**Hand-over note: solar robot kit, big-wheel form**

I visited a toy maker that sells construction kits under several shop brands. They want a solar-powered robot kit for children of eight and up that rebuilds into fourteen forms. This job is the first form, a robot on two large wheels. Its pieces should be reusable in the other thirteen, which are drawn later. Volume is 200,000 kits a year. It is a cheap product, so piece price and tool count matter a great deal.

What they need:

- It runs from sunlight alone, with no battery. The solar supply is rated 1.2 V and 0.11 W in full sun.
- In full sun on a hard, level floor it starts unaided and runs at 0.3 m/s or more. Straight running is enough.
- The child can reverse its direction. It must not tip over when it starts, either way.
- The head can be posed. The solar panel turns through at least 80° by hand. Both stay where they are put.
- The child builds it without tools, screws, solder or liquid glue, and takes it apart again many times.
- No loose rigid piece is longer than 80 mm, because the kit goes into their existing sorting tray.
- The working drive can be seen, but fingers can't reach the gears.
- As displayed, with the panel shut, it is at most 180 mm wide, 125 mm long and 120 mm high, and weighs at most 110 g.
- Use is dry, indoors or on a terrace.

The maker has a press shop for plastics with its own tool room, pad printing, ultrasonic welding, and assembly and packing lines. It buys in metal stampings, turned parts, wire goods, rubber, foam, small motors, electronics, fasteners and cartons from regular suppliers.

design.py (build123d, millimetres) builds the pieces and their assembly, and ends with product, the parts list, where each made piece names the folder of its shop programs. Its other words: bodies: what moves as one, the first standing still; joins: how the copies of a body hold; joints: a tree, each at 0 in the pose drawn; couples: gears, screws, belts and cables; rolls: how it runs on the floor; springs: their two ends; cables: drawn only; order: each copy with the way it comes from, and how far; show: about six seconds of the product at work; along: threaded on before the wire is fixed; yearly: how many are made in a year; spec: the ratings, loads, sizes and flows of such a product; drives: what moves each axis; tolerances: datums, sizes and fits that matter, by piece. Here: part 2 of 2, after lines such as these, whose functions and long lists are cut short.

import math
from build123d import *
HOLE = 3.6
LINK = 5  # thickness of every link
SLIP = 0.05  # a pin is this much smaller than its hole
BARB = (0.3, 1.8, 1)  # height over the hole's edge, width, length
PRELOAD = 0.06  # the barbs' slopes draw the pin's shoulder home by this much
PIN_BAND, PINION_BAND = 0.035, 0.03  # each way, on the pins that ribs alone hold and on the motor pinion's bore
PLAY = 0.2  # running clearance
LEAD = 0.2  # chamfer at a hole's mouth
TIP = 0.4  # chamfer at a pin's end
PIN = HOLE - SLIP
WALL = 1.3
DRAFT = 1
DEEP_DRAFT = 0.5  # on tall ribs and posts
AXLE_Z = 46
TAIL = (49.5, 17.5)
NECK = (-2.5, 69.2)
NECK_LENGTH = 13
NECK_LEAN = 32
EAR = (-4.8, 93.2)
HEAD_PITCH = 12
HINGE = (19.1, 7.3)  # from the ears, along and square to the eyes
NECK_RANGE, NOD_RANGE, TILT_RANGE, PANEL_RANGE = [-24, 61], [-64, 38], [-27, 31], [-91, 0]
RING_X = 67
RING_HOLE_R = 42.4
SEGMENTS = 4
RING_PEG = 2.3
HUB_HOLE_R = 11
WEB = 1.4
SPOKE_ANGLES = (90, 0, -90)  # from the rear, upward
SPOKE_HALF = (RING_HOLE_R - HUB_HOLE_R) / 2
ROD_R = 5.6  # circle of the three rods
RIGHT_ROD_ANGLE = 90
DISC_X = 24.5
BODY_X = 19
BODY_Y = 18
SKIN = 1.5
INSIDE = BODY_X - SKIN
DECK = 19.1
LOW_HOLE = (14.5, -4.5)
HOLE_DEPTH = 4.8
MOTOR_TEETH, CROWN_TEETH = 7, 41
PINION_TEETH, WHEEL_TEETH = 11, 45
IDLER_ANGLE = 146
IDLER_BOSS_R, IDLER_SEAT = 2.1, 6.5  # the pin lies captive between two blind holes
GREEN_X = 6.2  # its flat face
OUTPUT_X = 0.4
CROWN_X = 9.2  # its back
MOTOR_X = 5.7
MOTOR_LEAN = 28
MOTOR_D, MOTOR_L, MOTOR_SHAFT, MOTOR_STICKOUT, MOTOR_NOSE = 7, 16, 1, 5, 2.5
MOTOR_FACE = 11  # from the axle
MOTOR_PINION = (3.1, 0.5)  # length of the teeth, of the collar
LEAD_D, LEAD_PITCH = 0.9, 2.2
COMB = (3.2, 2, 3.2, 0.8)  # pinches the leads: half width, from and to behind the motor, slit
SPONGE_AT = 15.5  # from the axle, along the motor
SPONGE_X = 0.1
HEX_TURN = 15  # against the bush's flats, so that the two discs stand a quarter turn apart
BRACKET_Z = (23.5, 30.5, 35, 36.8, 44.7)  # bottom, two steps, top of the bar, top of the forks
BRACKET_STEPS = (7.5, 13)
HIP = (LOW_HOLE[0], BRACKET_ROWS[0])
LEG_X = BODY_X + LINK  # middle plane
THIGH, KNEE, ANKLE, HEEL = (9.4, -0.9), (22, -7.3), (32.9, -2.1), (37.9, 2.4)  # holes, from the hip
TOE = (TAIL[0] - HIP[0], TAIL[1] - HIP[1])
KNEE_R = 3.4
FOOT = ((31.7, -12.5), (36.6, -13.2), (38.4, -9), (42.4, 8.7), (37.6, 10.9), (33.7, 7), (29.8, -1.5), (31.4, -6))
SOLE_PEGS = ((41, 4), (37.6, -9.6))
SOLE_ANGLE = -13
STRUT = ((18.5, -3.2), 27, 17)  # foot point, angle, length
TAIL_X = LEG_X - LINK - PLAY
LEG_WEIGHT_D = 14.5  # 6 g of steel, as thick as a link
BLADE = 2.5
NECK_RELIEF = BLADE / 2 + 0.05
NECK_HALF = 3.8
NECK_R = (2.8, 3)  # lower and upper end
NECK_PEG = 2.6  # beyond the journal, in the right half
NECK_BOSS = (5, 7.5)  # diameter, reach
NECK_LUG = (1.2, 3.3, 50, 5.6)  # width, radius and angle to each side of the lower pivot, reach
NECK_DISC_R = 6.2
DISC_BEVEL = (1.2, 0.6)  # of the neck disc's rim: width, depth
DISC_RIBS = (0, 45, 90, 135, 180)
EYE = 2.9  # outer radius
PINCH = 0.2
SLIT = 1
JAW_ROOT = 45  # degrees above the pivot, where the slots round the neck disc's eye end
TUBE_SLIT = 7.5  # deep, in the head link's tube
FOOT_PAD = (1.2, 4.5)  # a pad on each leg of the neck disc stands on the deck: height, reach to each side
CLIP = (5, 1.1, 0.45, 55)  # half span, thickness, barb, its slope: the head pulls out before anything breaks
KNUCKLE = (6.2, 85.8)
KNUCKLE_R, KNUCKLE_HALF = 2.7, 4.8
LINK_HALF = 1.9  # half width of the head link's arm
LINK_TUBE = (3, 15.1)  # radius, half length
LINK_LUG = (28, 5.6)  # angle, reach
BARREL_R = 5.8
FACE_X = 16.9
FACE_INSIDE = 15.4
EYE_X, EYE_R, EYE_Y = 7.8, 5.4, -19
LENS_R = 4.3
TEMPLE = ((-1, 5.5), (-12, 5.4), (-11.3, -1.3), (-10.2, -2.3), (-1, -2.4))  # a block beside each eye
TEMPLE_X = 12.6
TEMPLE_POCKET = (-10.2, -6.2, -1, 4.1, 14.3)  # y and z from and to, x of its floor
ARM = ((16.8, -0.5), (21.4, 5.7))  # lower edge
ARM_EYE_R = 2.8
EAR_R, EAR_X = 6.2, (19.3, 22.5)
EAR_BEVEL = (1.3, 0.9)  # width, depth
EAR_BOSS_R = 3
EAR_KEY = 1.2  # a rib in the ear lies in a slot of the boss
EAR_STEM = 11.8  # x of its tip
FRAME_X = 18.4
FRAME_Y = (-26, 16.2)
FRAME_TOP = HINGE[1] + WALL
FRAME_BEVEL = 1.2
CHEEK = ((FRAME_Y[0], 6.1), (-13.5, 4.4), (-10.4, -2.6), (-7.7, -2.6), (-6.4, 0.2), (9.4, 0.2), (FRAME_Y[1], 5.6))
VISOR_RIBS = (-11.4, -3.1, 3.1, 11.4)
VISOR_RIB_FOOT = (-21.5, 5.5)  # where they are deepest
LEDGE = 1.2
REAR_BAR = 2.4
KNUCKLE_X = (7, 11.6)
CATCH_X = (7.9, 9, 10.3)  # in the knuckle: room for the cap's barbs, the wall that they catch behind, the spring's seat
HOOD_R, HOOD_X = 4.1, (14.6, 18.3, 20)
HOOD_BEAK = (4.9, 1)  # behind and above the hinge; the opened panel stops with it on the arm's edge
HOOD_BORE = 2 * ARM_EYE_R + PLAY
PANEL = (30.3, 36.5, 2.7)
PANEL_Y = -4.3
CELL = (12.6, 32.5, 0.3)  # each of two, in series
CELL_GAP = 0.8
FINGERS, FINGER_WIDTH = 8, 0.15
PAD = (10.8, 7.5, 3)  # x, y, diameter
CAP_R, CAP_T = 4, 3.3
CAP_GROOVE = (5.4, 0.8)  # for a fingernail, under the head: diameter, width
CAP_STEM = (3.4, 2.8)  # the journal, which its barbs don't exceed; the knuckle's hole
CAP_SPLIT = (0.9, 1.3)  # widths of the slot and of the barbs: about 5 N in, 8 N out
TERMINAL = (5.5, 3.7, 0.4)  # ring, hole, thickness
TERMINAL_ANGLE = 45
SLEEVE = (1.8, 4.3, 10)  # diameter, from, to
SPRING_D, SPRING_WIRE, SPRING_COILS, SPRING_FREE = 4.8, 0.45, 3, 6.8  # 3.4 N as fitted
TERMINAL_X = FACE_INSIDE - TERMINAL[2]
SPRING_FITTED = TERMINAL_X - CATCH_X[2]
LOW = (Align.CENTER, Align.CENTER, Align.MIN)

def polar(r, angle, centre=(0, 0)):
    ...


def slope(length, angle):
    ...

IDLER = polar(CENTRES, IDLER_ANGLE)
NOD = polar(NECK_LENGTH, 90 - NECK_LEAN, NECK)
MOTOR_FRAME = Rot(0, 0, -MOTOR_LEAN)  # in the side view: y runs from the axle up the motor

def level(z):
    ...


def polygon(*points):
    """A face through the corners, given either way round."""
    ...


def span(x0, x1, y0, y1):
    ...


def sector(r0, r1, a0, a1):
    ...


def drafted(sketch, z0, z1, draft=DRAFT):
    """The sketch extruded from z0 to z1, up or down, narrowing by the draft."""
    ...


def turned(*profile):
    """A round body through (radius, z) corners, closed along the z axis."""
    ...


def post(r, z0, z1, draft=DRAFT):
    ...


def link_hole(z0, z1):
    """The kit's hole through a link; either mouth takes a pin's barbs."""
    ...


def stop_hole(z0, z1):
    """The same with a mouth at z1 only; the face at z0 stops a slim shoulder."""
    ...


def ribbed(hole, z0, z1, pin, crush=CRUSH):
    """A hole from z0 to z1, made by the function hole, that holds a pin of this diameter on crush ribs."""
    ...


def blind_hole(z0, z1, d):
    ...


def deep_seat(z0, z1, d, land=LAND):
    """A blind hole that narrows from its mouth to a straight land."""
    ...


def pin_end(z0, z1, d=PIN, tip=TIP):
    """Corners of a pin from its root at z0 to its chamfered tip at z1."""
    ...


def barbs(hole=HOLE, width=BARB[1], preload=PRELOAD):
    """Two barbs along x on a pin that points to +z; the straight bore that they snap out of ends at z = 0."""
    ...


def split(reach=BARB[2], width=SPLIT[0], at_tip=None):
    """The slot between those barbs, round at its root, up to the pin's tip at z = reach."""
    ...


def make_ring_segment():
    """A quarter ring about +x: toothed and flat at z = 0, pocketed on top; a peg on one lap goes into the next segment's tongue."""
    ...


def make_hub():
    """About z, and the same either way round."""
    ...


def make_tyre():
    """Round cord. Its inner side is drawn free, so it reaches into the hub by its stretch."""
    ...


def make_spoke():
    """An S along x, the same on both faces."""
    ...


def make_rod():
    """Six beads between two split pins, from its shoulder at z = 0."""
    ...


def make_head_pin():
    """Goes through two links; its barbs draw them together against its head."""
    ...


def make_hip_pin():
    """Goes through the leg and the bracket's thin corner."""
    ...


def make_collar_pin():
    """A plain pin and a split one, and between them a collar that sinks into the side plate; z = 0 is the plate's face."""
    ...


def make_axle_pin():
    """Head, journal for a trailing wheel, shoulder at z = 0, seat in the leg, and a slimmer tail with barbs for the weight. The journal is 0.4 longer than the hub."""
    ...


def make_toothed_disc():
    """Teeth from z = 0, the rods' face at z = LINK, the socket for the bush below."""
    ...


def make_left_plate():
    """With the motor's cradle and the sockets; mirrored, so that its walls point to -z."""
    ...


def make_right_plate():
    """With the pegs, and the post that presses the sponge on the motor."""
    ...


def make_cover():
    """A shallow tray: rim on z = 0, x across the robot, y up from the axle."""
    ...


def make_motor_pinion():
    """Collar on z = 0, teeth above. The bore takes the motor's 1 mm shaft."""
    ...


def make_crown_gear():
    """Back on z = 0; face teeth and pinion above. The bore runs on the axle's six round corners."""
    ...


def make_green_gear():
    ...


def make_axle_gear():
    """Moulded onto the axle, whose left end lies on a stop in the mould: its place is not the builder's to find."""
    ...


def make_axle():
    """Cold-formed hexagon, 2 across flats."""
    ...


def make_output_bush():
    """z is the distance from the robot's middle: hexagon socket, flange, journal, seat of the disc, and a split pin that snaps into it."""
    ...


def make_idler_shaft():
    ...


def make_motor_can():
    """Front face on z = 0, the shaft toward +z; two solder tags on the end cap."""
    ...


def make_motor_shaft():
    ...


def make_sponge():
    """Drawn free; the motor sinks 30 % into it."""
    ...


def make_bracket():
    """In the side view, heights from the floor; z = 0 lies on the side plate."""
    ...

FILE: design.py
def make_left_leg():
    """In the side view about the hip pin, cored from -z. The notch in its head bears on two steps of the bracket."""
    mid, wall, roof = LINK / 2, BRACKET_STEPS[1] - HIP[0] + 0.05, BRACKET_Z[1] - HIP[1] - 0.05
    with BuildSketch() as solid:
        add(polygon((-3.2, -3.2), (8.4, -4), polar(KNEE_R, -117, KNEE), polar(KNEE_R, 63, KNEE), (10.6, 2.3), (1.5, 5.5), (wall, 5.5), (wall, roof), (-3.2, roof)))
        with Locations(KNEE):
            Circle(KNEE_R + 0.1)
        add(polygon(*FOOT))
    with BuildSketch() as coring:
        with Locations((15.7, -4.1)):
            SlotOverall(6.4, 4, rotation=-27)
        with Locations((4.7, 0.3), (38.2, 7.3)):
            Circle(1.7)
        with Locations((36.5, -5.2), (33.7, 2.2), (37.4, -1.8)):
            Circle(1.2)
    start, angle, length = STRUT
    with BuildPart() as leg:
        extrude(solid.sketch, mid, taper=DRAFT)
        add(drafted(polygon(polar(2.6, -64, KNEE), polar(2.6, -64, ANKLE), polar(2.6, 116, ANKLE), polar(2.6, 116, KNEE)), 0, 1.5))
        add(drafted(polygon(start, KNEE, ANKLE, polar(length, angle, start)), 0, 0.6))
        mirror(about=Plane.XY)
        with Locations(Pos(*start) * Rot(0, 0, angle) * Rot(0, 90, 0)):
            add(turned((1.1, 0), (1.1, 7), (1.7, 7.6), (1.7, length)))  # mock damper
        with Locations(*(Pos(*p) * Rot(0, 0, SOLE_ANGLE) * Rot(0, 90, 0) for p in SOLE_PEGS)):
            add(turned(*pin_end(0, LINK)))
        add(drafted(coring.sketch, -mid, 0), mode=Mode.SUBTRACT)
        with Locations((0, 0), THIGH, KNEE, ANKLE, HEEL):
            add(link_hole(-mid, mid), mode=Mode.SUBTRACT)
        with Locations(TOE):
            add(stop_hole(-mid, mid), mode=Mode.SUBTRACT)
    return leg.part


def make_right_leg():
    with BuildPart() as leg:
        add(make_left_leg())
        mirror(about=Plane.XY, mode=Mode.REPLACE)
    return leg.part


def make_leg_weight():
    """A disc with the kit's hole, from the leg's outer face at z = 0. It keeps the tail down when the robot starts in reverse."""
    r = LEG_WEIGHT_D / 2
    with BuildPart() as weight:
        add(turned((r - TIP, 0), (r, TIP), (r, LINK - TIP), (r - TIP, LINK)))
        add(link_hole(0, LINK), mode=Mode.SUBTRACT)
    return weight.part


# ---------------------------------------------------------------- neck

def padded_bore(*pads):
    """A bore that stands clear of the journal but for these pads, each given by its first and last angle."""
    with BuildSketch() as bore:
        Circle(HOLE / 2 + SLIP)
        for first, last in pads:
            add(sector((PIN - PINCH) / 2, HOLE, first, last), mode=Mode.SUBTRACT)
    return bore.sketch


def sprung_bore():
    """Bore and slit of an eye whose two lower jaws press the journal up into its top."""
    with BuildSketch() as bore:
        add(padded_bore((60, 120), (240, 300)))
        add(span(-SLIT / 2, SLIT / 2, -2 * EYE, 0))
    return bore.sketch


def make_neck_disc():
    """In the side view about the neck's pivot: a horseshoe round a sprung eye. Its legs stand on the deck and clip under it."""
    wear, (reach, thick, barb, angle), (pad, pad_reach), (wide, deep) = slope(INSIDE, DEEP_DRAFT), CLIP, FOOT_PAD, DISC_BEVEL
    seat, under, inner = AXLE_Z + DECK - wear + 0.01 - NECK[1], AXLE_Z + DECK - SKIN + wear - NECK[1], reach - thick
    crest, gap = under + PRELOAD - barb / math.tan(math.radians(angle)), inner - EYE
    with BuildSketch() as outline:
        Circle(NECK_DISC_R)
        add(span(-2 * reach, 2 * reach, -2 * reach, seat), mode=Mode.SUBTRACT)
        for s in (1, -1):
            leg = ((inner, 0), (reach, 0), (reach, under + PRELOAD), (reach + barb, crest), (reach + barb, crest - 0.2), (reach - 0.2, crest - 1.4), (inner, crest - 1.4))
            add(polygon(*((s * y, z) for y, z in leg)))
    with BuildSketch() as slots:
        add(sector(EYE, inner, 180 - JAW_ROOT, 360 + JAW_ROOT))
        with Locations(*(polar(EYE + gap / 2, a) for a in (JAW_ROOT, 180 - JAW_ROOT))):
            Circle(gap / 2)
        add(span(-inner, inner, -2 * reach, -EYE / 2) - Circle(EYE, mode=Mode.PRIVATE))
    with BuildPart() as bevel:
        add(post(NECK_DISC_R + 1, 0, BLADE, 0))
        add(turned((NECK_DISC_R + 0.1, 0), (NECK_DISC_R + 0.1, BLADE / 2 - deep), (NECK_DISC_R - wide, BLADE / 2)), mode=Mode.SUBTRACT)
        extrude(span(-2 * reach, 2 * reach, -2 * reach, -wide), BLADE, mode=Mode.SUBTRACT)
        with Locations(*(Rot(0, 0, a) for a in DISC_RIBS)):
            Box(2 * reach, 0.8, BLADE, align=(Align.MIN, Align.CENTER, Align.MIN), mode=Mode.SUBTRACT)
    with BuildPart() as disc:
        extrude(outline.sketch, BLADE / 2)
        add(bevel.part, mode=Mode.SUBTRACT)
        for s in (1, -1):
            add(drafted(span(s * inner, s * NECK_DISC_R, seat, seat + pad), 0, pad_reach, DEEP_DRAFT))
        extrude(slots.sketch, BLADE / 2, mode=Mode.SUBTRACT)
        extrude(sprung_bore(), BLADE / 2, mode=Mode.SUBTRACT)
        mirror(about=Plane.XY)
    return disc.part


def neck_half():
    """Up +y from the lower pivot; z = 0 is the joint with the other half."""
    (low, high), relief, (boss, reach), (lug, lug_r, lug_angle, lug_reach) = NECK_R, NECK_RELIEF, NECK_BOSS, NECK_LUG
    with BuildSketch() as outline:
        with BuildLine():
            ThreePointArc((-low, 0), (0, -low), (low, 0))
            Polyline((low, 0), (low, 6), (high + 0.5, 7), (high + 0.5, 9.6), (high, 10.6), (high, NECK_LENGTH))
            ThreePointArc((high, NECK_LENGTH), (0, NECK_LENGTH + high), (-high, NECK_LENGTH))
            Polyline((-high, NECK_LENGTH), (-high, 10.6), (-high - 0.5, 9.6), (-high - 0.5, 7), (-low, 6), (-low, 0))
        make_face()
    with BuildSketch() as block:
        add(outline.sketch)
        add(span(-LINK, LINK, NECK_DISC_R + PLAY, NECK_LENGTH - EYE - 0.6), mode=Mode.INTERSECT)
    with BuildSketch() as lugs:
        for s in (1, -1):
            SlotArc(Edge.make_line(*(polar(r, 90 + s * lug_angle) for r in (boss / 2, lug_r))), lug)
    with BuildPart() as half:
        add(drafted(outline.sketch, relief, NECK_HALF))
        add(drafted(block.sketch, relief, 0))
        add(drafted(lugs.sketch, relief, lug_reach, DEEP_DRAFT))
        add(turned((boss / 2, NECK_HALF), (boss / 2 - 0.06, reach - 0.3), (boss / 2 - 0.36, reach)))
        add(post(1.5, reach, NECK_HALF + 1), mode=Mode.SUBTRACT)
        with BuildSketch(level(NECK_HALF - 1.2)):
            with Locations((0, 5.2), (0, 8.2)):
                Rectangle(3.2, 1.8)
        extrude(amount=1.2, mode=Mode.SUBTRACT)
    return half.part


def make_left_neck():
    """Carries the two journals, and a peg on each."""
    with BuildPart() as half:
        add(neck_half())
        with Locations((0, 0), (0, NECK_LENGTH)):
            add(turned(*pin_end(NECK_RELIEF, -NECK_RELIEF, tip=0.3), *pin_end(-NECK_RELIEF, -NECK_HALF, NECK_PEG, 0.3)))
    return half.part


def make_right_neck():
    with BuildPart() as half:
        add(neck_half())
        with Locations((0, 0), (0, NECK_LENGTH)):
            add(ribbed(blind_hole, NECK_RELIEF, NECK_HALF, NECK_PEG), mode=Mode.SUBTRACT)
        mirror(about=Plane.XY, mode=Mode.REPLACE)
    return half.part


def make_head_link():
    """In the side view about the nod's pivot: sprung eye, knuckle, and the tube for the ears' stems; its slit left end pinches one."""
    knuckle, ear = ((y - NOD[0], z - NOD[1]) for y, z in (KNUCKLE, EAR))
    (r, reach), (lug, lug_reach), up, seat = LINK_TUBE, LINK_LUG, math.degrees(math.atan2(knuckle[1], knuckle[0])), EAR_STEM - TIP
    with BuildSketch() as blade:
        Circle(EYE)
        SlotArc(Edge.make_line((0, 0), knuckle), 2 * LINK_HALF + 0.3)
    with BuildSketch() as arm:
        SlotArc(Edge.make_line(knuckle, ear), 2 * LINK_HALF)
        with Locations(Pos(*ear) * Rot(0, 0, lug)):
            add(span(0, lug_reach, -0.8, 0.8))  # meets the face's upper lip
    with BuildPart() as link:
        extrude(blade.sketch, BLADE / 2, taper=DRAFT)
        extrude(arm.sketch, NECK_HALF, taper=DRAFT)  # as wide as the neck for strength, so 2 mm of it stand out before the knuckle
        with Locations(knuckle):
            add(turned((KNUCKLE_R, 0), (KNUCKLE_R - 0.07, KNUCKLE_HALF - 0.3), (KNUCKLE_R - 0.37, KNUCKLE_HALF)))
            add(post(1.5, KNUCKLE_HALF, 0.7), mode=Mode.SUBTRACT)
        with Locations(ear):
            add(post(r, 0, reach, DEEP_DRAFT))
            add(turned((HOLE / 2 + LEAD, reach), (HOLE / 2 - LEAD, reach - 0.8)), mode=Mode.SUBTRACT)
            add(post((PIN - PINCH) / 2 - SLIP, seat, 0, DEEP_DRAFT), mode=Mode.SUBTRACT)
        extrude(Rot(0, 0, up - 90) * sprung_bore(), BLADE / 2, mode=Mode.SUBTRACT)
        mirror(about=Plane.XY)
        with Locations(ear):
            add(extrude(level(seat) * padded_bore((50, 130), (230, 310)), reach - seat, mode=Mode.PRIVATE), mode=Mode.SUBTRACT)
            add(drafted(span(-2 * r, 2 * r, -SLIT / 2 - 0.1, SLIT / 2 + 0.1), reach, reach - TUBE_SLIT, DEEP_DRAFT), mode=Mode.SUBTRACT)
            add(post((PIN + PLAY / 2) / 2, -reach, -seat, 0), mode=Mode.SUBTRACT)
    return link.part


# ---------------------------------------------------------------- head

def across(x):
    """A sketch plane of the head at x, with y and z as its axes."""
    return Plane.YZ.offset(x)


def face_room(front, rear):
    """Plan of the room between the face's side walls, which opens to the rear by its draft."""
    right = [(FACE_INSIDE + slope(y - HINGE[0], DEEP_DRAFT), y) for y in (front, rear)]
    return polygon(*right, *((-x, y) for x, y in right[::-1]))


def make_face_shell():
    """About the ears: a barrel that is open at the back, two eye tubes, and two arms up to the panel's hinge."""
    inner, lip = BARREL_R - WEB, 1
    with BuildSketch() as barrel:
        Circle(BARREL_R)
        add(span(0, BARREL_R, -BARREL_R, BARREL_R), mode=Mode.SUBTRACT)
        add(polygon((0, -BARREL_R), (lip, 0.1 - BARREL_R), (lip, BARREL_R - 0.1), (0, BARREL_R)))
    with BuildSketch() as room:
        Circle(inner)
        add(polygon((0, -inner), (BARREL_R, -inner - 0.2), (BARREL_R, inner + 0.2), (0, inner)))
    with BuildSketch() as arm:
        add(barrel.sketch)
        add(polygon((0, 0), (lip, 0.1 - BARREL_R), *ARM, HINGE, (17, 6.1), (12, 3.6), (lip, 3.6)))
        with Locations(HINGE):
            Circle(ARM_EYE_R)
    with BuildSketch(Plane.XZ) as dome:
        with BuildLine():
            Polyline((0, -EYE_Y - 0.4), (0, -EYE_Y - 1.1), (2.2, -EYE_Y - 1.1))
            TangentArc((0, -EYE_Y - 0.4), (2.2, -EYE_Y - 1.1), tangent=(1, 0))
        make_face()
    lens = revolve(dome.sketch, Axis.Z)
    shin = polygon((CHEEK[5][0] - 2.2, CHEEK[5][1] - 0.3), (CHEEK[5][0] - 2.2, -3), (ARM[0][0] - 0.2, ARM[0][1] + 0.2), (ARM[1][0] - 0.3, ARM[1][1]), HINGE, (CHEEK[6][0] + 0.8, CHEEK[6][1] + 0.2), (CHEEK[5][0] + 0.1, CHEEK[5][1] - 0.3))
    with BuildPart() as temple:
        extrude(across(TEMPLE_X) * polygon(*TEMPLE), FACE_X - TEMPLE_X)
        extrude(polygon((0, 0), (TEMPLE_X, 0), (TEMPLE_X + slope(-EYE_Y, DRAFT), EYE_Y), (0, EYE_Y)), 2 * BARREL_R, both=True, mode=Mode.SUBTRACT)
    with BuildPart() as face:
        extrude(across(FACE_INSIDE - 1) * arm.sketch, FACE_X - FACE_INSIDE + 1)
        extrude(face_room(-2 * BARREL_R, 2 * HINGE[0]), 2 * BARREL_R, both=True, mode=Mode.SUBTRACT)
        extrude(across(FACE_X) * shin, HOOD_X[1] - FACE_X - 0.15)
        with Locations(Rot(0, 90, 0)):
            add(post(EAR_BOSS_R, FACE_X, EAR_X[1] - WALL - 0.3))
        with Locations(Pos(0, *HINGE) * Rot(0, 90, 0)):
            add(post(ARM_EYE_R, FACE_X, HOOD_X[1] - 0.1))
        with BuildPart(mode=Mode.PRIVATE) as shell:
            extrude(across(0) * barrel.sketch, FACE_INSIDE)
            with Locations(Pos(EYE_X, 0, 0) * Rot(90, 0, 0)):
                add(turned((EYE_R + 0.28, 0), (EYE_R + 0.15, 12.5), (EYE_R, 12.7), (EYE_R - 0.06, -EYE_Y - 0.3), (EYE_R - 0.36, -EYE_Y)))
                add(post(EYE_R - WALL, 0, -EYE_Y - 2.4), mode=Mode.SUBTRACT)
                add(turned((LENS_R, -EYE_Y), (LENS_R - 0.2, -EYE_Y - 0.5), (2.6, -EYE_Y - 1.1)), mode=Mode.SUBTRACT)
                add(lens)
            add(temple.part)
            extrude(across(0) * room.sketch, FACE_INSIDE, mode=Mode.SUBTRACT)
        add(shell.part)
        extrude(across(FACE_X) * span(*TEMPLE_POCKET[:4]), TEMPLE_POCKET[4] - FACE_X, mode=Mode.SUBTRACT)
        with Locations(Rot(0, 90, 0)):
            add(ribbed(deep_seat, EAR_X[1] - WALL - 0.3, FACE_INSIDE, PIN), mode=Mode.SUBTRACT)
            add(post(HOLE / 2, FACE_INSIDE, FACE_INSIDE - 1, 0), mode=Mode.SUBTRACT)
        with Locations((EAR_X[1] - WALL - 0.3, 0, 0)):
            Box(2 * EAR_KEY, 3 * EAR_BOSS_R, EAR_KEY + 0.02, mode=Mode.SUBTRACT)
        with Locations(Pos(0, *HINGE) * Rot(0, 90, 0)):
            add(blind_hole(HOOD_X[1] - 0.1, FACE_INSIDE - 1, CAP_STEM[0] + PLAY), mode=Mode.SUBTRACT)
        mirror(about=Plane.YZ)
    return face.part


def make_ear():
    """z is the distance from the robot's middle. The stem is pressed and keyed into the face, and is the pin of the head's tilt."""
    rim, top = EAR_X
    with BuildPart() as ear:
        add(turned((EAR_R, rim), (EAR_R - 0.04, top - EAR_BEVEL[1]), (EAR_R - EAR_BEVEL[0], top)))
        add(turned((4.1, top), (3.9, top - 0.3)), mode=Mode.SUBTRACT)
        add(post(EAR_R - 1.2, rim, top - WALL - 0.3), mode=Mode.SUBTRACT)
        add(turned(*pin_end(top - WALL - 0.3, EAR_STEM)))
        add(drafted(span(1 - EAR_R, EAR_R - 1, -EAR_KEY / 2, EAR_KEY / 2), top - WALL - 0.3, top - WALL - 0.2 - EAR_KEY))
    return ear.part


def under_skirt():
    """In the head's side view, all that lies below the frame's lower edge. The notch rests on the ear's boss."""
    (front, _), (rear, _) = CHEEK[0], CHEEK[-1]
    with BuildSketch() as under:
        add(polygon((front - 0.5, CHEEK[0][1]), *CHEEK, (rear + 0.5, CHEEK[-1][1]), (rear + 0.5, -30), (front - 0.5, -30)))
        Circle(EAR_BOSS_R)
        add(polygon((0, 0), polar(EAR_BOSS_R, 35), (5, -2)))
    return under.sketch


def terminal_outline(room=0.0):
    with BuildSketch() as outline:
        Circle(TERMINAL[0] / 2 + room)
        add(span(0, SLEEVE[2] - 1, -0.6 - room, 0.6 + room))
    return outline.sketch


def arch(r):
    """A round of this radius about the origin, open below."""
    with BuildSketch() as room:
        Circle(r)
        add(polygon((-r, 0), (-r - 0.1, -LINK), (r + 0.1, -LINK), (r, 0)))
    return room.sketch


def on_hinge(sketch, x0, x1, above, below):
    """A sketch about the panel's hinge, extruded from x0 to x1. Its ends lean out by these angles above and below the hinge."""
    up, down = slope(LINK, above), slope(LINK, below)
    with BuildPart() as prism:
        extrude(across(x0 - 1) * sketch, x1 - x0 + 2)
        extrude(Plane.XZ * polygon((x0 - up, LINK), (x0, 0), (x0 - down, -LINK), (x1 + down, -LINK), (x1, 0), (x1 + up, LINK)), 2 * LINK, both=True, mode=Mode.INTERSECT)
    return prism.part.moved(Pos(0, *HINGE))


def hood_room():
    """About the panel's hinge, what the hood leaves free: the arm's eye, and the arm's way up to the stop."""
    (y0, z0), (y1, z1) = ((y - HINGE[0], z - HINGE[1]) for y, z in ARM)
    with BuildSketch() as room:
        add(arch(HOOD_BORE / 2))
        add(Rot(0, 0, -PANEL_RANGE[0]) * polygon((0, 0), (-LINK, 0), (y0, z0), (y1, z1)))
    return room.sketch


def make_panel_frame():
    """About the ears, shut: window with ledges, ribbed visor, cheeks, and the hinge's knuckles and hoods."""
    (front, rear), under, foot = FRAME_Y, HINGE[1], CHEEK[2][1] - 0.1
    inside, ledge, (barb_room, catch, seat) = FACE_X + 0.25, under - LEDGE, CATCH_X
    wide, near, far = PANEL[0] / 2 + PLAY, PANEL_Y - PANEL[1] / 2 - PLAY, PANEL_Y + PANEL[1] / 2 + PLAY
    lean, axis = slope(FRAME_TOP - foot, DEEP_DRAFT), Pos(*HINGE)
    with BuildSketch() as knuckle:
        Circle(HOOD_R)
    with BuildSketch() as ring:
        add(knuckle.sketch)
        add(polygon((0, 0), (HOOD_BEAK[0], 0), HOOD_BEAK, polar(HOOD_R, 50)))
    with BuildSketch() as hood:
        add(ring.sketch)
        add(span(-LINK, LINK, -LINK, -LEDGE), mode=Mode.SUBTRACT)
        add(hood_room(), mode=Mode.SUBTRACT)
    rib = polygon((front, under), (front, ledge), VISOR_RIB_FOOT, (near + 2 * LEDGE, VISOR_RIB_FOOT[1]), (near + 2 * LEDGE, under))
    with BuildPart() as frame:
        section = polygon((0, under), (inside - lean, under), (inside, foot), (FRAME_X + lean, foot), (FRAME_X, FRAME_TOP - FRAME_BEVEL), (FRAME_X - FRAME_BEVEL, FRAME_TOP), (0, FRAME_TOP))
        extrude(Plane.XZ.offset(-rear) * section, rear - front)
        with BuildSketch(across(EAR_X[0] - 0.1).rotated((0, -DRAFT, 0))):  # brow over the ear
            Circle(EAR_R)
        extrude(amount=-WALL)
        extrude(across(inside - 1) * under_skirt(), LINK, mode=Mode.SUBTRACT)
        with BuildSketch(level(under)):
            add(span(0, wide, near, far))
        extrude(amount=WALL, mode=Mode.SUBTRACT)
        with BuildSketch(level(ledge)):
            add(span(0, inside, near - WALL, near + 2 * LEDGE))
            add(span(0, inside, far - 2 * LEDGE, rear))
        extrude(amount=LEDGE)
        for x in VISOR_RIBS[2:]:
            extrude(across(x) * rib, 0.5, both=True)
        add(drafted(span(-1, FACE_INSIDE - 0.3, far - LEDGE, rear), ledge, under - REAR_BAR))  # ties the knuckle to the hood
        with BuildSketch(level(under)):
            add(span(0, KNUCKLE_X[0] + 0.1, rear, HINGE[0] + 2.4))
        extrude(amount=WALL)
        add(on_hinge(knuckle.sketch, *KNUCKLE_X, -DEEP_DRAFT, -DEEP_DRAFT))
        add(on_hinge(arch(CAP_STEM[0] / 2 + PLAY), barb_room, catch, -DEEP_DRAFT, DEEP_DRAFT), mode=Mode.SUBTRACT)
        add(on_hinge(arch(SPRING_D / 2 + 0.1), seat, KNUCKLE_X[1] + 0.1, -DEEP_DRAFT, DEEP_DRAFT), mode=Mode.SUBTRACT)
        extrude(across(HOOD_X[0]) * axis * hood.sketch, HOOD_X[2] - HOOD_X[0])
        add(on_hinge(ring.sketch, HOOD_X[1], HOOD_X[2] - 0.5, DEEP_DRAFT, -DEEP_DRAFT))
        extrude(across(HOOD_X[1] + 0.5) * axis * ring.sketch, HOOD_X[2] - HOOD_X[1] - 0.5)
        extrude(across(HOOD_X[0]) * axis * Rot(0, 0, TERMINAL_ANGLE) * terminal_outline(0.1), FACE_INSIDE + 0.1 - HOOD_X[0], mode=Mode.SUBTRACT)  # a notch keys the terminal
        with Locations(Pos(0, *HINGE) * Rot(0, 90, 0)):
            add(blind_hole(HOOD_X[2], HOOD_X[1] - 0.1, CAP_STEM[0] + SLIP), mode=Mode.SUBTRACT)
            add(blind_hole(seat + 0.02, catch - 0.1, CAP_STEM[1]), mode=Mode.SUBTRACT)
        mirror(about=Plane.YZ)
    return frame.part


def hinge_cap(grooves):
    """z is the distance from the robot's middle. The stem passes ring, arm, terminal and spring, and its split end snaps into the knuckle."""
    (eye, _, under), (wide, hole), (neck, gap), catch = HOOD_X, CAP_STEM, CAP_GROOVE, CATCH_X[1]
    top = under + CAP_T
    with BuildPart() as cap:
        add(post(CAP_R, under + gap, top))
        fillet(cap.edges().group_by(Axis.Z)[-1], 1)
        add(turned((neck / 2, under + gap), (neck / 2, under), (wide / 2, under), (wide / 2, eye), *pin_end(eye - 0.6, catch - BARB[2], hole - SLIP, LEAD)))
        with Locations(Pos(0, 0, catch) * Rot(180, 0, 0)):
            add(barbs(hole, CAP_SPLIT[1]))
            add(split(width=CAP_SPLIT[0]), mode=Mode.SUBTRACT)
        for angle in grooves:
            with Locations((0, 0, top)):
                Box(2 * CAP_R - 1.4, 1, 1.6, rotation=(0, 0, angle), mode=Mode.SUBTRACT)
    return cap.part


def make_plus_cap():
    return hinge_cap((0, 90))


def make_minus_cap():
    return hinge_cap((0,))


def cell_sketch():
    with BuildSketch() as cells:
        with GridLocations(CELL[0] + CELL_GAP, 0, 2, 1):
            Rectangle(*CELL[:2])
    return cells.sketch


def finger_sketch():
    with BuildSketch() as fingers:
        with GridLocations(CELL[0] + CELL_GAP, 0, 2, 1):
            add(span(-CELL[0] / 2, CELL[0] / 2, -CELL[1] / 2, 1 - CELL[1] / 2))
            with GridLocations(CELL[0] / FINGERS, 0, FINGERS, 1):
                Rectangle(FINGER_WIDTH, CELL[1])
    return fingers.sketch


def pad_sketch():
    with BuildSketch() as pads:
        with Locations((PAD[0], PAD[1] - PANEL_Y), (-PAD[0], PAD[1] - PANEL_Y)):
            Circle(PAD[2] / 2)
    return pads.sketch


def make_solar_panel():
    """Board and bevelled resin; its back lies on z = 0."""
    with BuildPart() as panel:
        Box(*PANEL, align=LOW)
        chamfer(panel.edges().group_by(Axis.Z)[-1], PANEL[2] - WALL)
        extrude(level(PANEL[2]) * cell_sketch(), -CELL[2], mode=Mode.SUBTRACT)
        extrude(pad_sketch(), 0.1, mode=Mode.SUBTRACT)
    return panel.part


def make_solar_cells():
    with BuildPart() as cells:
        extrude(level(PANEL[2]) * cell_sketch(), -CELL[2])
        extrude(level(PANEL[2]) * finger_sketch(), -0.1, mode=Mode.SUBTRACT)
    return cells.part


def make_panel_conductors():
    with BuildPart() as conductors:
        extrude(level(PANEL[2]) * finger_sketch(), -0.1)
        extrude(pad_sketch(), 0.1)
    return conductors.part


def make_contact_spring():
    with BuildPart() as spring:
        Cylinder(SPRING_D / 2, SPRING_FITTED, align=LOW)
        Cylinder(SPRING_D / 2 - SPRING_WIRE, SPRING_FITTED, align=LOW, mode=Mode.SUBTRACT)
    return spring.part


def make_ring_terminal():
    """The ring lies on z = 0, the tail runs along +x."""
    with BuildPart() as terminal:
        extrude(terminal_outline(), TERMINAL[2])
        Hole(TERMINAL[1] / 2)
    return terminal.part


def make_terminal_sleeve():
    d, start, end = SLEEVE
    with BuildPart() as sleeve:
        with Locations(Pos(0, 0, TERMINAL[2] / 2) * Rot(0, 90, 0)):
            add(turned((d / 2, start), (d / 2, end - 2), (LEAD_D / 2 + 0.2, end)))
        add(make_ring_terminal(), mode=Mode.SUBTRACT)
    return sleeve.part


# ---------------------------------------------------------------- places

def side(x, y=0.0, z=AXLE_Z, turn=0.0, way=1):
    """Places a piece that is drawn in the side view: its z along way times x, its x turned up from the rear by turn."""
    return Plane((x, y, z), x_dir=(0, *polar(1, turn)), z_dir=(way, 0, 0)).location


def on_wheel(x, r, angle, turn, way):
    return side(x, *polar(r, angle, (0, AXLE_Z)), turn, way)


def point(place, x=0.0, y=0.0, z=0.0):
    return [round(v, 3) for v in (place * Pos(x, y, z)).position]


SIDES = (1, -1)
ROD_ANGLE = {1: 0, -1: RIGHT_ROD_ANGLE}
HEAD = Pos(0, *EAR) * Rot(-HEAD_PITCH, 0, 0)
MOTOR = side(MOTOR_X) * MOTOR_FRAME * Pos(0, MOTOR_FACE, 0) * Rot(90, 0, 0)
IDLER_AT = (IDLER[0], AXLE_Z + IDLER[1])
TERMINAL_AT = {s: HEAD * side(s * FACE_INSIDE, *HINGE, TERMINAL_ANGLE, -s) for s in SIDES}

# Tooth against gap, as the train stands
OUTPUT_TURN = 0
GREEN_TURN = IDLER_ANGLE + 180 + 180 / PINION_TEETH + (IDLER_ANGLE - OUTPUT_TURN) * WHEEL_TEETH / PINION_TEETH
CROWN_TURN = IDLER_ANGLE + 180 / PINION_TEETH + (IDLER_ANGLE + 180 - GREEN_TURN) * WHEEL_TEETH / PINION_TEETH
PINION_TURN = 90 + 180 / MOTOR_TEETH + (CROWN_TURN + MOTOR_LEAN - 90) * CROWN_TEETH / MOTOR_TEETH

if __name__ == "__main__":
    segment, hub, tyre, spoke, rod, head_pin = make_ring_segment(), make_hub(), make_tyre(), make_spoke(), make_rod(), make_head_pin()
    collar_pin, axle_pin, disc, bush, cover, bracket = make_collar_pin(), make_axle_pin(), make_toothed_disc(), make_output_bush(), make_cover(), make_bracket()
    hip_pin, ear, spring, terminal, sleeve = make_hip_pin(), make_ear(), make_contact_spring(), make_ring_terminal(), make_terminal_sleeve()
    leg_weight = make_leg_weight()
    hubs = [side(s * (RING_X + LINK / 2), turn=ROD_ANGLE[s], way=-1) for s in SIDES] + [side(s * TAIL_X, *TAIL, way=-s) for s in SIDES]
    panel_at = HEAD * Pos(0, PANEL_Y, HINGE[1])
    assembly = Compound(children=[
        side(INSIDE) * make_left_plate(),  # Left plate-1
        side(-INSIDE) * make_right_plate(),  # Right plate-1
        *[Pos(0, 0, AXLE_Z) * Rot(0, 0, a) * Pos(0, -BODY_Y, 0) * Rot(90, 0, 0) * cover for a in (0, 180)],  # Cover
        MOTOR * make_motor_can(),  # Motor-1
        MOTOR * make_motor_shaft(),  # Motor shaft-1
        MOTOR * Pos(0, 0, MOTOR_STICKOUT - sum(MOTOR_PINION)) * Rot(0, 0, PINION_TURN) * make_motor_pinion(),  # Motor pinion-1
        side(SPONGE_X) * MOTOR_FRAME * Pos(0, SPONGE_AT, 0) * make_sponge(),  # Sponge-1
        side(CROWN_X, turn=CROWN_TURN, way=-1) * make_crown_gear(),  # Crown gear-1
        side(GREEN_X, *IDLER_AT, GREEN_TURN, -1) * make_green_gear(),  # Green gear-1
        side(GREEN_X + PLAY + IDLER_SEAT, *IDLER_AT, way=-1) * make_idler_shaft(),  # Idler shaft-1
        side(OUTPUT_X, turn=OUTPUT_TURN) * make_axle_gear(),  # Axle gear-1
        side(0, turn=HEX_TURN) * make_axle(),  # Axle-1
        *[side(0, turn=ROD_ANGLE[s], way=s) * bush for s in SIDES],  # Output bush
        *[side(s * DISC_X, turn=ROD_ANGLE[s], way=s) * disc for s in SIDES],  # Toothed disc
        *[on_wheel(s * (DISC_X + LINK), ROD_R, ROD_ANGLE[s] + a, 0, s) * rod for s in SIDES for a in (0, 120, 240)],  # Rod
        *[place * hub for place in hubs],  # Hub
        *[place * tyre for place in hubs],  # Tyre
        *[side(s * RING_X, turn=k * 360 / SEGMENTS, way=s) * segment for s in SIDES for k in range(SEGMENTS)],  # Ring segment
        *[on_wheel(s * (RING_X + 1.5 * LINK), HUB_HOLE_R + SPOKE_HALF, a, a, -1) * spoke for s in SIDES for a in SPOKE_ANGLES],  # Spoke
        *[on_wheel(s * (RING_X + 2 * LINK), r, a, 90, s) * head_pin for s in SIDES for a in SPOKE_ANGLES for r in (HUB_HOLE_R, RING_HOLE_R)],  # Head pin
        *[side(s * (LEG_X + LINK / 2), *HIP, 90, s) * hip_pin for s in SIDES],  # Hip pin
        *[side(s * BODY_X, y, AXLE_Z + LOW_HOLE[1], way=s) * collar_pin for s in SIDES for y in (-LOW_HOLE[0], LOW_HOLE[0])],  # Collar pin
        *[side(s * BODY_X, 0, 0, 90 - 90 * s, s) * bracket for s in SIDES],  # Bracket
        side(LEG_X, *HIP) * make_left_leg(),  # Left leg-1
        side(-LEG_X, *HIP) * make_right_leg(),  # Right leg-1
        *[side(s * (LEG_X - LINK / 2), *TAIL, way=s) * axle_pin for s in SIDES],  # Axle pin
        *[side(s * (LEG_X + LINK / 2), *TAIL, way=s) * leg_weight for s in SIDES],  # Leg weight

        side(0, *NECK) * make_neck_disc(),  # Neck disc-1
        side(0, *NECK, -NECK_LEAN) * make_left_neck(),  # Left neck-1
        side(0, *NECK, -NECK_LEAN) * make_right_neck(),  # Right neck-1
        side(0, *NOD) * make_head_link(),  # Head link-1
        HEAD * make_face_shell(),  # Face shell-1
        *[HEAD * side(0, 0, 0, way=s) * ear for s in SIDES],  # Ear
        HEAD * make_panel_frame(),  # Panel frame-1
        HEAD * side(0, *HINGE) * make_plus_cap(),  # Plus cap-1
        HEAD * side(0, *HINGE, way=-1) * make_minus_cap(),  # Minus cap-1
        panel_at * make_solar_panel(),  # Solar panel-1
        panel_at * make_solar_cells(),  # Solar cells-1
        panel_at * make_panel_conductors(),  # Panel conductors-1
        *[HEAD * side(s * CATCH_X[2], *HINGE, way=s) * spring for s in SIDES],  # Contact spring
        *[TERMINAL_AT[s] * terminal for s in SIDES],  # Ring terminal
        *[TERMINAL_AT[s] * sleeve for s in SIDES],  # Terminal sleeve
    ])


def made(name, material, finish):
    return name, {"folder": name.lower().replace(" ", "_"), "material": material, "finish": finish}


POM = "acetal (POM)"
WHITE, DARK, YELLOW = "#eeeee8 plastic", "#3a3c3c plastic", "#e6d214 plastic"
MOTOR_NAME = "brushed DC motor 7 x 16, shaft 1, 1.2 V, 14000 rpm"
PANEL_NAME = "small solar panel 1.2 V 0.11 W, 36.5 x 30.3 x 2.7, epoxy"
TERMINAL_NAME = "sleeved ring terminal 3.7"
LEFT, RIGHT = [1, 0, 0], [-1, 0, 0]
PLATES, LEGS, CAPS = ["Left plate-1", "Right plate-1"], ["Left leg-1", "Right leg-1"], ["Plus cap-1", "Minus cap-1"]
PANEL_PARTS = ["Solar panel-1", "Solar cells-1", "Panel conductors-1"]


def copies(piece, count, n=1):
    """The n-th run of count copies: n is 1 on the left side, 2 on the right."""
    return [f"{piece}-{(n - 1) * count + k + 1}" for k in range(count)]


def heading(place, x=0.0, y=0.0, z=0.0):
    return [round(v, 5) for v in ((place * Pos(x, y, z)).position - place.position).normalized()]


def hinge(name, on, moves, at, x=0, **more):
    return {"name": name, "type": "hinge", "on": on, "moves": moves, "at": [x, *at], "axis": LEFT, **more}


def put(what, way=None, travel=0, **more):
    return {"put": [what] if isinstance(what, str) else what, **({"from": way, "travel": travel} if way else {}), **more}


def pressed(n):
    """The pairs on one side that hold on crush ribs."""
    ring = copies("Ring segment", SEGMENTS, n)
    return [
        ("Axle-1", f"Output bush-{n}"), *zip(ring, ring[1:] + ring[:1]), (f"Ear-{n}", "Face shell-1"),
        *[(pin, PLATES[n - 1]) for pin in copies("Collar pin", 2, n)],
    ]


def snapped(n):
    """The split pins on one side, each with the link that its barbs catch in."""
    ring, pins, hub, disc = copies("Ring segment", SEGMENTS, n), copies("Head pin", 6, n), f"Hub-{n}", f"Toothed disc-{n}"
    rims = [ring[angle * SEGMENTS // 360] for angle in SPOKE_ANGLES]
    return [
        (f"Output bush-{n}", disc),
        *[(rod, seat) for rod in copies("Rod", 3, n) for seat in (disc, hub)],
        *[(pin, hub) for pin in pins[::2]], *zip(pins[1::2], rims),
        *[(pin, f"Bracket-{n}") for pin in (*copies("Collar pin", 2, n), f"Hip pin-{n}")],
        *[(f"Axle pin-{n}", link) for link in (LEGS[n - 1], f"Leg weight-{n}")], (CAPS[n - 1], "Panel frame-1"),
    ]


def band(each_way, *points):
    """The round features at these points of a piece are held so close to their size."""
    return {"features": [{"at": [round(v, 3) for v in at], "size": [-each_way, each_way]} for at in points]}


def outward(n):
    return (LEFT, RIGHT) if n == 1 else (RIGHT, LEFT)


def head_steps(n):
    """The terminal goes into the hood, the spring from below between it and its seat, and the cap through both."""
    out, inward = outward(n)
    terminal = put([f"Ring terminal-{n}", f"Terminal sleeve-{n}"], path=[[2 * v for v in inward], [15 * v for v in heading(HEAD, y=1)]])
    return [put(f"Ear-{n}", out, 15), terminal, put(f"Contact spring-{n}", heading(HEAD, z=-1), 10), put(CAPS[n - 1], out, 18)]


def tail_steps(n):
    out, inward = outward(n)
    return [
        put(copies("Collar pin", 2, n), out, 10),
        put(f"Bracket-{n}", out, 10),
        {"group": f"tail wheel {n}", "steps": [put(f"Hub-{n + 2}"), put(f"Tyre-{n + 2}", out, 10)]},
        {"group": f"leg {n}", "steps": [put(LEGS[n - 1]), put(f"Leg weight-{n}", out, 10), put(f"@tail wheel {n}", inward, 10), put(f"Axle pin-{n}", inward, 25)]},
        put(f"@leg {n}", [0, 1, -0.05], 30),
        put(f"Hip pin-{n}", out, 15),
    ]


def wheel_steps(n):
    """The last segment is twisted in, one end over its neighbour and one under."""
    (out, inward), ring, pins = outward(n), copies("Ring segment", SEGMENTS, n), copies("Head pin", 6, n)
    lay = out if n == 1 else inward
    twist = {"at": [out[0] * (RING_X + LINK / 2), 0, AXLE_Z], "axis": [0, 0, 1], "angle": 12}
    return [
        {"group": f"hub {n}", "steps": [put(f"Hub-{n}"), put(f"Tyre-{n}", out, 10)]},
        {"group": f"wheel {n}", "steps": [
            put(ring[0]), put(ring[1], lay, 10), put(ring[2], lay, 10), put(ring[3], [0, 0, -1], 30, turn=twist),
            put(copies("Spoke", 3, n), out, 10),
            put(f"@hub {n}", inward, 10),
            put(pins, out, 15),
            put(copies("Rod", 3, n), inward, 10),
            put(f"Toothed disc-{n}", inward, 10)]},
        put(f"@wheel {n}", out, 15),
    ]


def lead(s, finish, loop):
    """From a tag of the motor, through the comb and in a loop through the air, to the sleeve of the terminal on side s."""
    tag, comb = (["frame", point(MOTOR, s * LEAD_PITCH / 2, 0, -MOTOR_L - behind), heading(MOTOR, z=-1)] for behind in (1, COMB[2] + 0.3))
    sleeve = ["panel", point(TERMINAL_AT[s], SLEEVE[2] - 1, 0, TERMINAL[2] / 2), heading(TERMINAL_AT[s], x=-1)]
    bodies = ["frame", "neck", "panel"]
    return {"d": LEAD_D, "finish": finish, "through": [tag, comb, *([body, list(at), list(way)] for body, (at, way) in zip(bodies, loop)), sleeve]}


def spring_tail(s):
    """Bare wire, soldered to a pad under the panel and to the contact spring on side s."""
    way = ((PAD[1], HINGE[1] - 0.2, -0.6), (FRAME_Y[1] - 2.5, HINGE[1] - REAR_BAR - 0.6, 0), (HINGE[0], HINGE[1] - SPRING_D / 2, 0.4))
    return {"d": 0.4, "finish": "tinned", "through": [["panel", point(HEAD, s * PAD[0], y, z), heading(HEAD, y=1, z=rise)] for y, z, rise in way]}


product = {
    "name": "14-in-1 solar robot kit, big-wheel toy robot",
    "yearly": 200000,
    "pieces": {
        **dict(made(name, "ABS", WHITE) for name in ("Left plate", "Right plate", "Hub", "Spoke", "Bracket", "Left leg", "Right leg", "Left neck", "Right neck", "Ear", "Panel frame")),
        **dict(made(name, POM, WHITE) for name in ("Axle gear", "Plus cap", "Minus cap")),
        **dict(made(name, "ABS", DARK) for name in ("Ring segment", "Toothed disc", "Face shell")),
        **dict(made(name, POM, DARK) for name in ("Output bush", "Neck disc", "Head link")),
        **dict(made(name, POM, YELLOW) for name in ("Rod", "Head pin", "Hip pin", "Collar pin", "Axle pin", "Motor pinion")),
        **dict([made("Cover", "ABS", "#1e96dc clear"), made("Crown gear", POM, "red plastic"), made("Green gear", POM, "#3fc43a plastic"),
                made("Axle", "steel C45", "nickel"), made("Leg weight", "steel C45", "nickel"), made("Tyre", "rubber EPDM", "#33383a rubber"), made("Sponge", "foam", "black foam"),
                made("Contact spring", "spring steel", "nickel")]),
        "Idler shaft": {"bought": "ISO2338 2x20"},
        "Motor": {"bought": MOTOR_NAME, "material": "steel, nickel plated", "finish": "nickel", "grams": 2.6},
        "Motor shaft": {"bought": MOTOR_NAME, "material": "stainless steel", "finish": "steel", "grams": 0.15},
        "Solar panel": {"bought": PANEL_NAME, "material": "fibreglass and epoxy", "finish": "black plastic", "grams": 4},
        "Solar cells": {"bought": PANEL_NAME, "material": "silicon", "finish": "dark blue", "grams": 0.4},
        "Panel conductors": {"bought": PANEL_NAME, "material": "tinned copper", "finish": "tinned", "grams": 0.1},
        "Ring terminal": {"bought": TERMINAL_NAME, "material": "tinned brass", "finish": "tinned", "grams": 0.05},
        "Terminal sleeve": {"bought": TERMINAL_NAME, "material": "PVC", "finish": "black plastic", "grams": 0.02},
    },
    "bodies": {
        "frame": ["Left plate-1", "Right plate-1"],
        "rotor": ["Motor shaft-1", "Motor pinion-1"],
        "crown": ["Crown gear-1"],
        "green": ["Green gear-1"],
        "wheels": ["Axle-1", "Axle gear-1", *copies("Output bush", 2), *copies("Toothed disc", 2), *copies("Rod", 6), *copies("Hub", 2), *copies("Tyre", 2),
                   *copies("Ring segment", 8), *copies("Spoke", 6), *copies("Head pin", 12)],
        "left tail": ["Hub-3", "Tyre-3"],
        "right tail": ["Hub-4", "Tyre-4"],
        "neck": ["Left neck-1", "Right neck-1"],
        "link": ["Head link-1"],
        "head": ["Face shell-1", *copies("Ear", 2)],
        "panel": ["Panel frame-1", *CAPS, *PANEL_PARTS, *copies("Contact spring", 2), *copies("Ring terminal", 2), *copies("Terminal sleeve", 2)],
    },
    "joins": [
        ["Right plate-1", "Left plate-1", "press"], ["Motor shaft-1", "Motor pinion-1", "press"], ["Axle gear-1", "Axle-1", "overmould"],
        *[[cover, plate, "snap"] for cover in copies("Cover", 2) for plate in PLATES],
        *[["Neck disc-1", plate, "snap"] for plate in PLATES],
        *[[f"Tyre-{n}", f"Hub-{n}", "snap"] for n in range(1, 5)],  # stretched over the lugs
        *[[a, b, "press"] for n in (1, 2) for a, b in pressed(n)],
        *[[a, b, "snap"] for n in (1, 2) for a, b in snapped(n)],
        ["Sponge-1", "Right plate-1", "glue"],  # self-adhesive
        ["Left neck-1", "Right neck-1", "press"],
        ["Solar panel-1", "Panel frame-1", "glue"],  # double-sided tape on two ledges; the tape is not drawn
        ["Solar cells-1", "Solar panel-1", "glue"],  # bought potted in the panel's resin
    ],
    "tolerances": {
        "Motor pinion": band(PINION_BAND, (0, 0, MOTOR_PINION[0] / 2)),
        "Collar pin": band(PIN_BAND, (PIN / 2, 0, -HOLE_DEPTH / 2)),
        "Ring segment": band(PIN_BAND, (*polar(RING_HOLE_R + PIN / 2, -180 / SEGMENTS), (LINK - RING_PEG) / 2)),
        "Left neck": band(PIN_BAND, *((NECK_PEG / 2, y, -(NECK_RELIEF + NECK_HALF) / 2) for y in (0, NECK_LENGTH))),
        "Ear": band(PIN_BAND, (PIN / 2, 0, FACE_X)),
    },
    "joints": [
        hinge("wheels", "frame", "wheels", (0, AXLE_Z)),
        hinge("green gear", "frame", "green", IDLER_AT, GREEN_X / 2),
        hinge("crown gear", "frame", "crown", (0, AXLE_Z), GREEN_X),
        {"name": "motor", "type": "hinge", "on": "frame", "moves": "rotor", "at": point(MOTOR), "axis": heading(MOTOR, z=1)},
        hinge("left tail wheel", "frame", "left tail", TAIL, TAIL_X),
        hinge("right tail wheel", "frame", "right tail", TAIL, -TAIL_X),
        # Each of these three holds by the sprung jaws of its eye
        hinge("neck", "frame", "neck", NECK, range=NECK_RANGE, holds_by=["Left neck-1", "Neck disc-1"]),
        hinge("nod", "neck", "link", NOD, range=NOD_RANGE, holds_by=["Left neck-1", "Head link-1"]),
        hinge("head tilt", "link", "head", EAR, range=TILT_RANGE, holds_by=["Ear-1", "Head link-1"]),
        # Each contact spring presses its terminal on the arm's eye, and the eye on the frame's ring
        hinge("panel", "head", "panel", point(HEAD, 0, *HINGE)[1:], range=PANEL_RANGE, holds_by=["Ring terminal-1", "Face shell-1"]),  # the other terminal, like the other ear, holds as much
    ],
    "couples": [
        {"follows": "green gear", "drive": "wheels", "ratio": -WHEEL_TEETH / PINION_TEETH, "between": ["Green gear-1", "Axle gear-1"]},
        {"follows": "crown gear", "drive": "green gear", "ratio": -WHEEL_TEETH / PINION_TEETH, "between": ["Crown gear-1", "Green gear-1"]},
        {"follows": "motor", "drive": "crown gear", "ratio": CROWN_TEETH / MOTOR_TEETH, "between": ["Motor pinion-1", "Crown gear-1"]},
    ],
    # In full sun the panel's 0.13 A stalls the motor at 0.077 mN m; at 8,600 rpm it gives 0.064. The three stages and their bearings pass 55 %
    # Rolling, journals and the wheels' unbalance ask about 2.4 mN m. There is no brake: on a slope it rolls away
    "drives": [{"joint": "wheels", "by": ["Motor-1", "Motor shaft-1"], "rated": 0.0034, "peak": 0.0041, "speed": 525}],
    "springs": [{"copy": f"Contact spring-{n}", "from": ["panel", point(HEAD, s * CATCH_X[2], *HINGE)], "to": ["head", point(HEAD, s * TERMINAL_X, *HINGE)]} for n, s in enumerate(SIDES, 1)],
    "rolls": {"along": [0, -1, 0], "driven_by": "wheels",
              "wheels": [["wheels", *copies("Ring segment", 8)], ["left tail wheel", "Tyre-3"], ["right tail wheel", "Tyre-4"]]},
    # One rail: the solar panel, two cells in series with 3.6 cm2 bare on each, 1.2 V open and 0.13 A shorted, and one load, the motor. There is no driver, switch or sensor; shade stops it.
    # Plus pad, tail wire, left spring, left terminal, red lead, motor, black lead, right terminal, right spring, tail wire, minus pad.
    "cables": [
        lead(1, "red plastic", [((5, 23, 78), (-0.2, 1, 0.5)), ((1, 46, 87), (0, 1, 0.9)), ((6, 46, 98), (0.4, -1, 0.6))]),
        lead(-1, "black plastic", [((-1, 21, 78.5), (-0.7, 1, 0.35)), ((-15, 42, 86), (-0.3, 1, 0.7)), ((-17, 44, 96), (0, -0.8, 1))]),
        *[spring_tail(s) for s in SIDES],
    ],
    "order": [
        put("Left plate-1"),
        put(["Output bush-1", "Idler shaft-1"], RIGHT, 35),
        put("Crown gear-1", RIGHT, 20),
        {"group": "motor", "steps": [put(["Motor-1", "Motor shaft-1"]), put("Motor pinion-1", heading(MOTOR, z=1), 8)]},  # by the maker, before packing
        put("@motor", RIGHT, 20),
        put("Green gear-1", RIGHT, 20),
        {"group": "axle", "steps": [put("Axle-1"), put("Axle gear-1", LEFT, 20)]},
        put("@axle", RIGHT, 30),
        put("Output bush-2", RIGHT, 25),
        {"group": "lid", "steps": [put("Right plate-1"), put("Sponge-1", LEFT, 10)]},
        put("@lid", RIGHT, 35),
        put("Cover-1", [0, -1, 0], 10),
        put("Cover-2", [0, 1, 0], 10),
        {"group": "panel", "steps": [put("Panel frame-1"), put(PANEL_PARTS, heading(HEAD, z=1), 10)]},
        {"group": "head", "steps": [
            put("Face shell-1"),
            put("Head link-1", heading(HEAD, y=1), 35),
            put("@panel", heading(HEAD, y=-0.2, z=1), 25),
            *[step for n in (1, 2) for step in head_steps(n)],
            put("Left neck-1", LEFT, 30),
            put("Neck disc-1", RIGHT, 30),
            put("Right neck-1", RIGHT, 30)]},
        put("@head", [0, 0, 1], 25),
        *[step for n in (1, 2) for step in tail_steps(n)],
        *[step for n in (1, 2) for step in wheel_steps(n)],
    ],
    "show": [
        {"move": {"neck": -12, "nod": 14, "head tilt": 12}, "seconds": 1},
        {"move": {"panel": -55}, "seconds": 0.8},
        {"move": {"wheels": 720}, "seconds": 3, "steady": True},
        {"move": {"neck": 0, "nod": 0, "head tilt": 0, "panel": 0}, "seconds": 1.2},
    ],
    "spec": {"size": [162, 113, 105], "grams": 107, "volts": 1.2, "watts": 0.11},
}
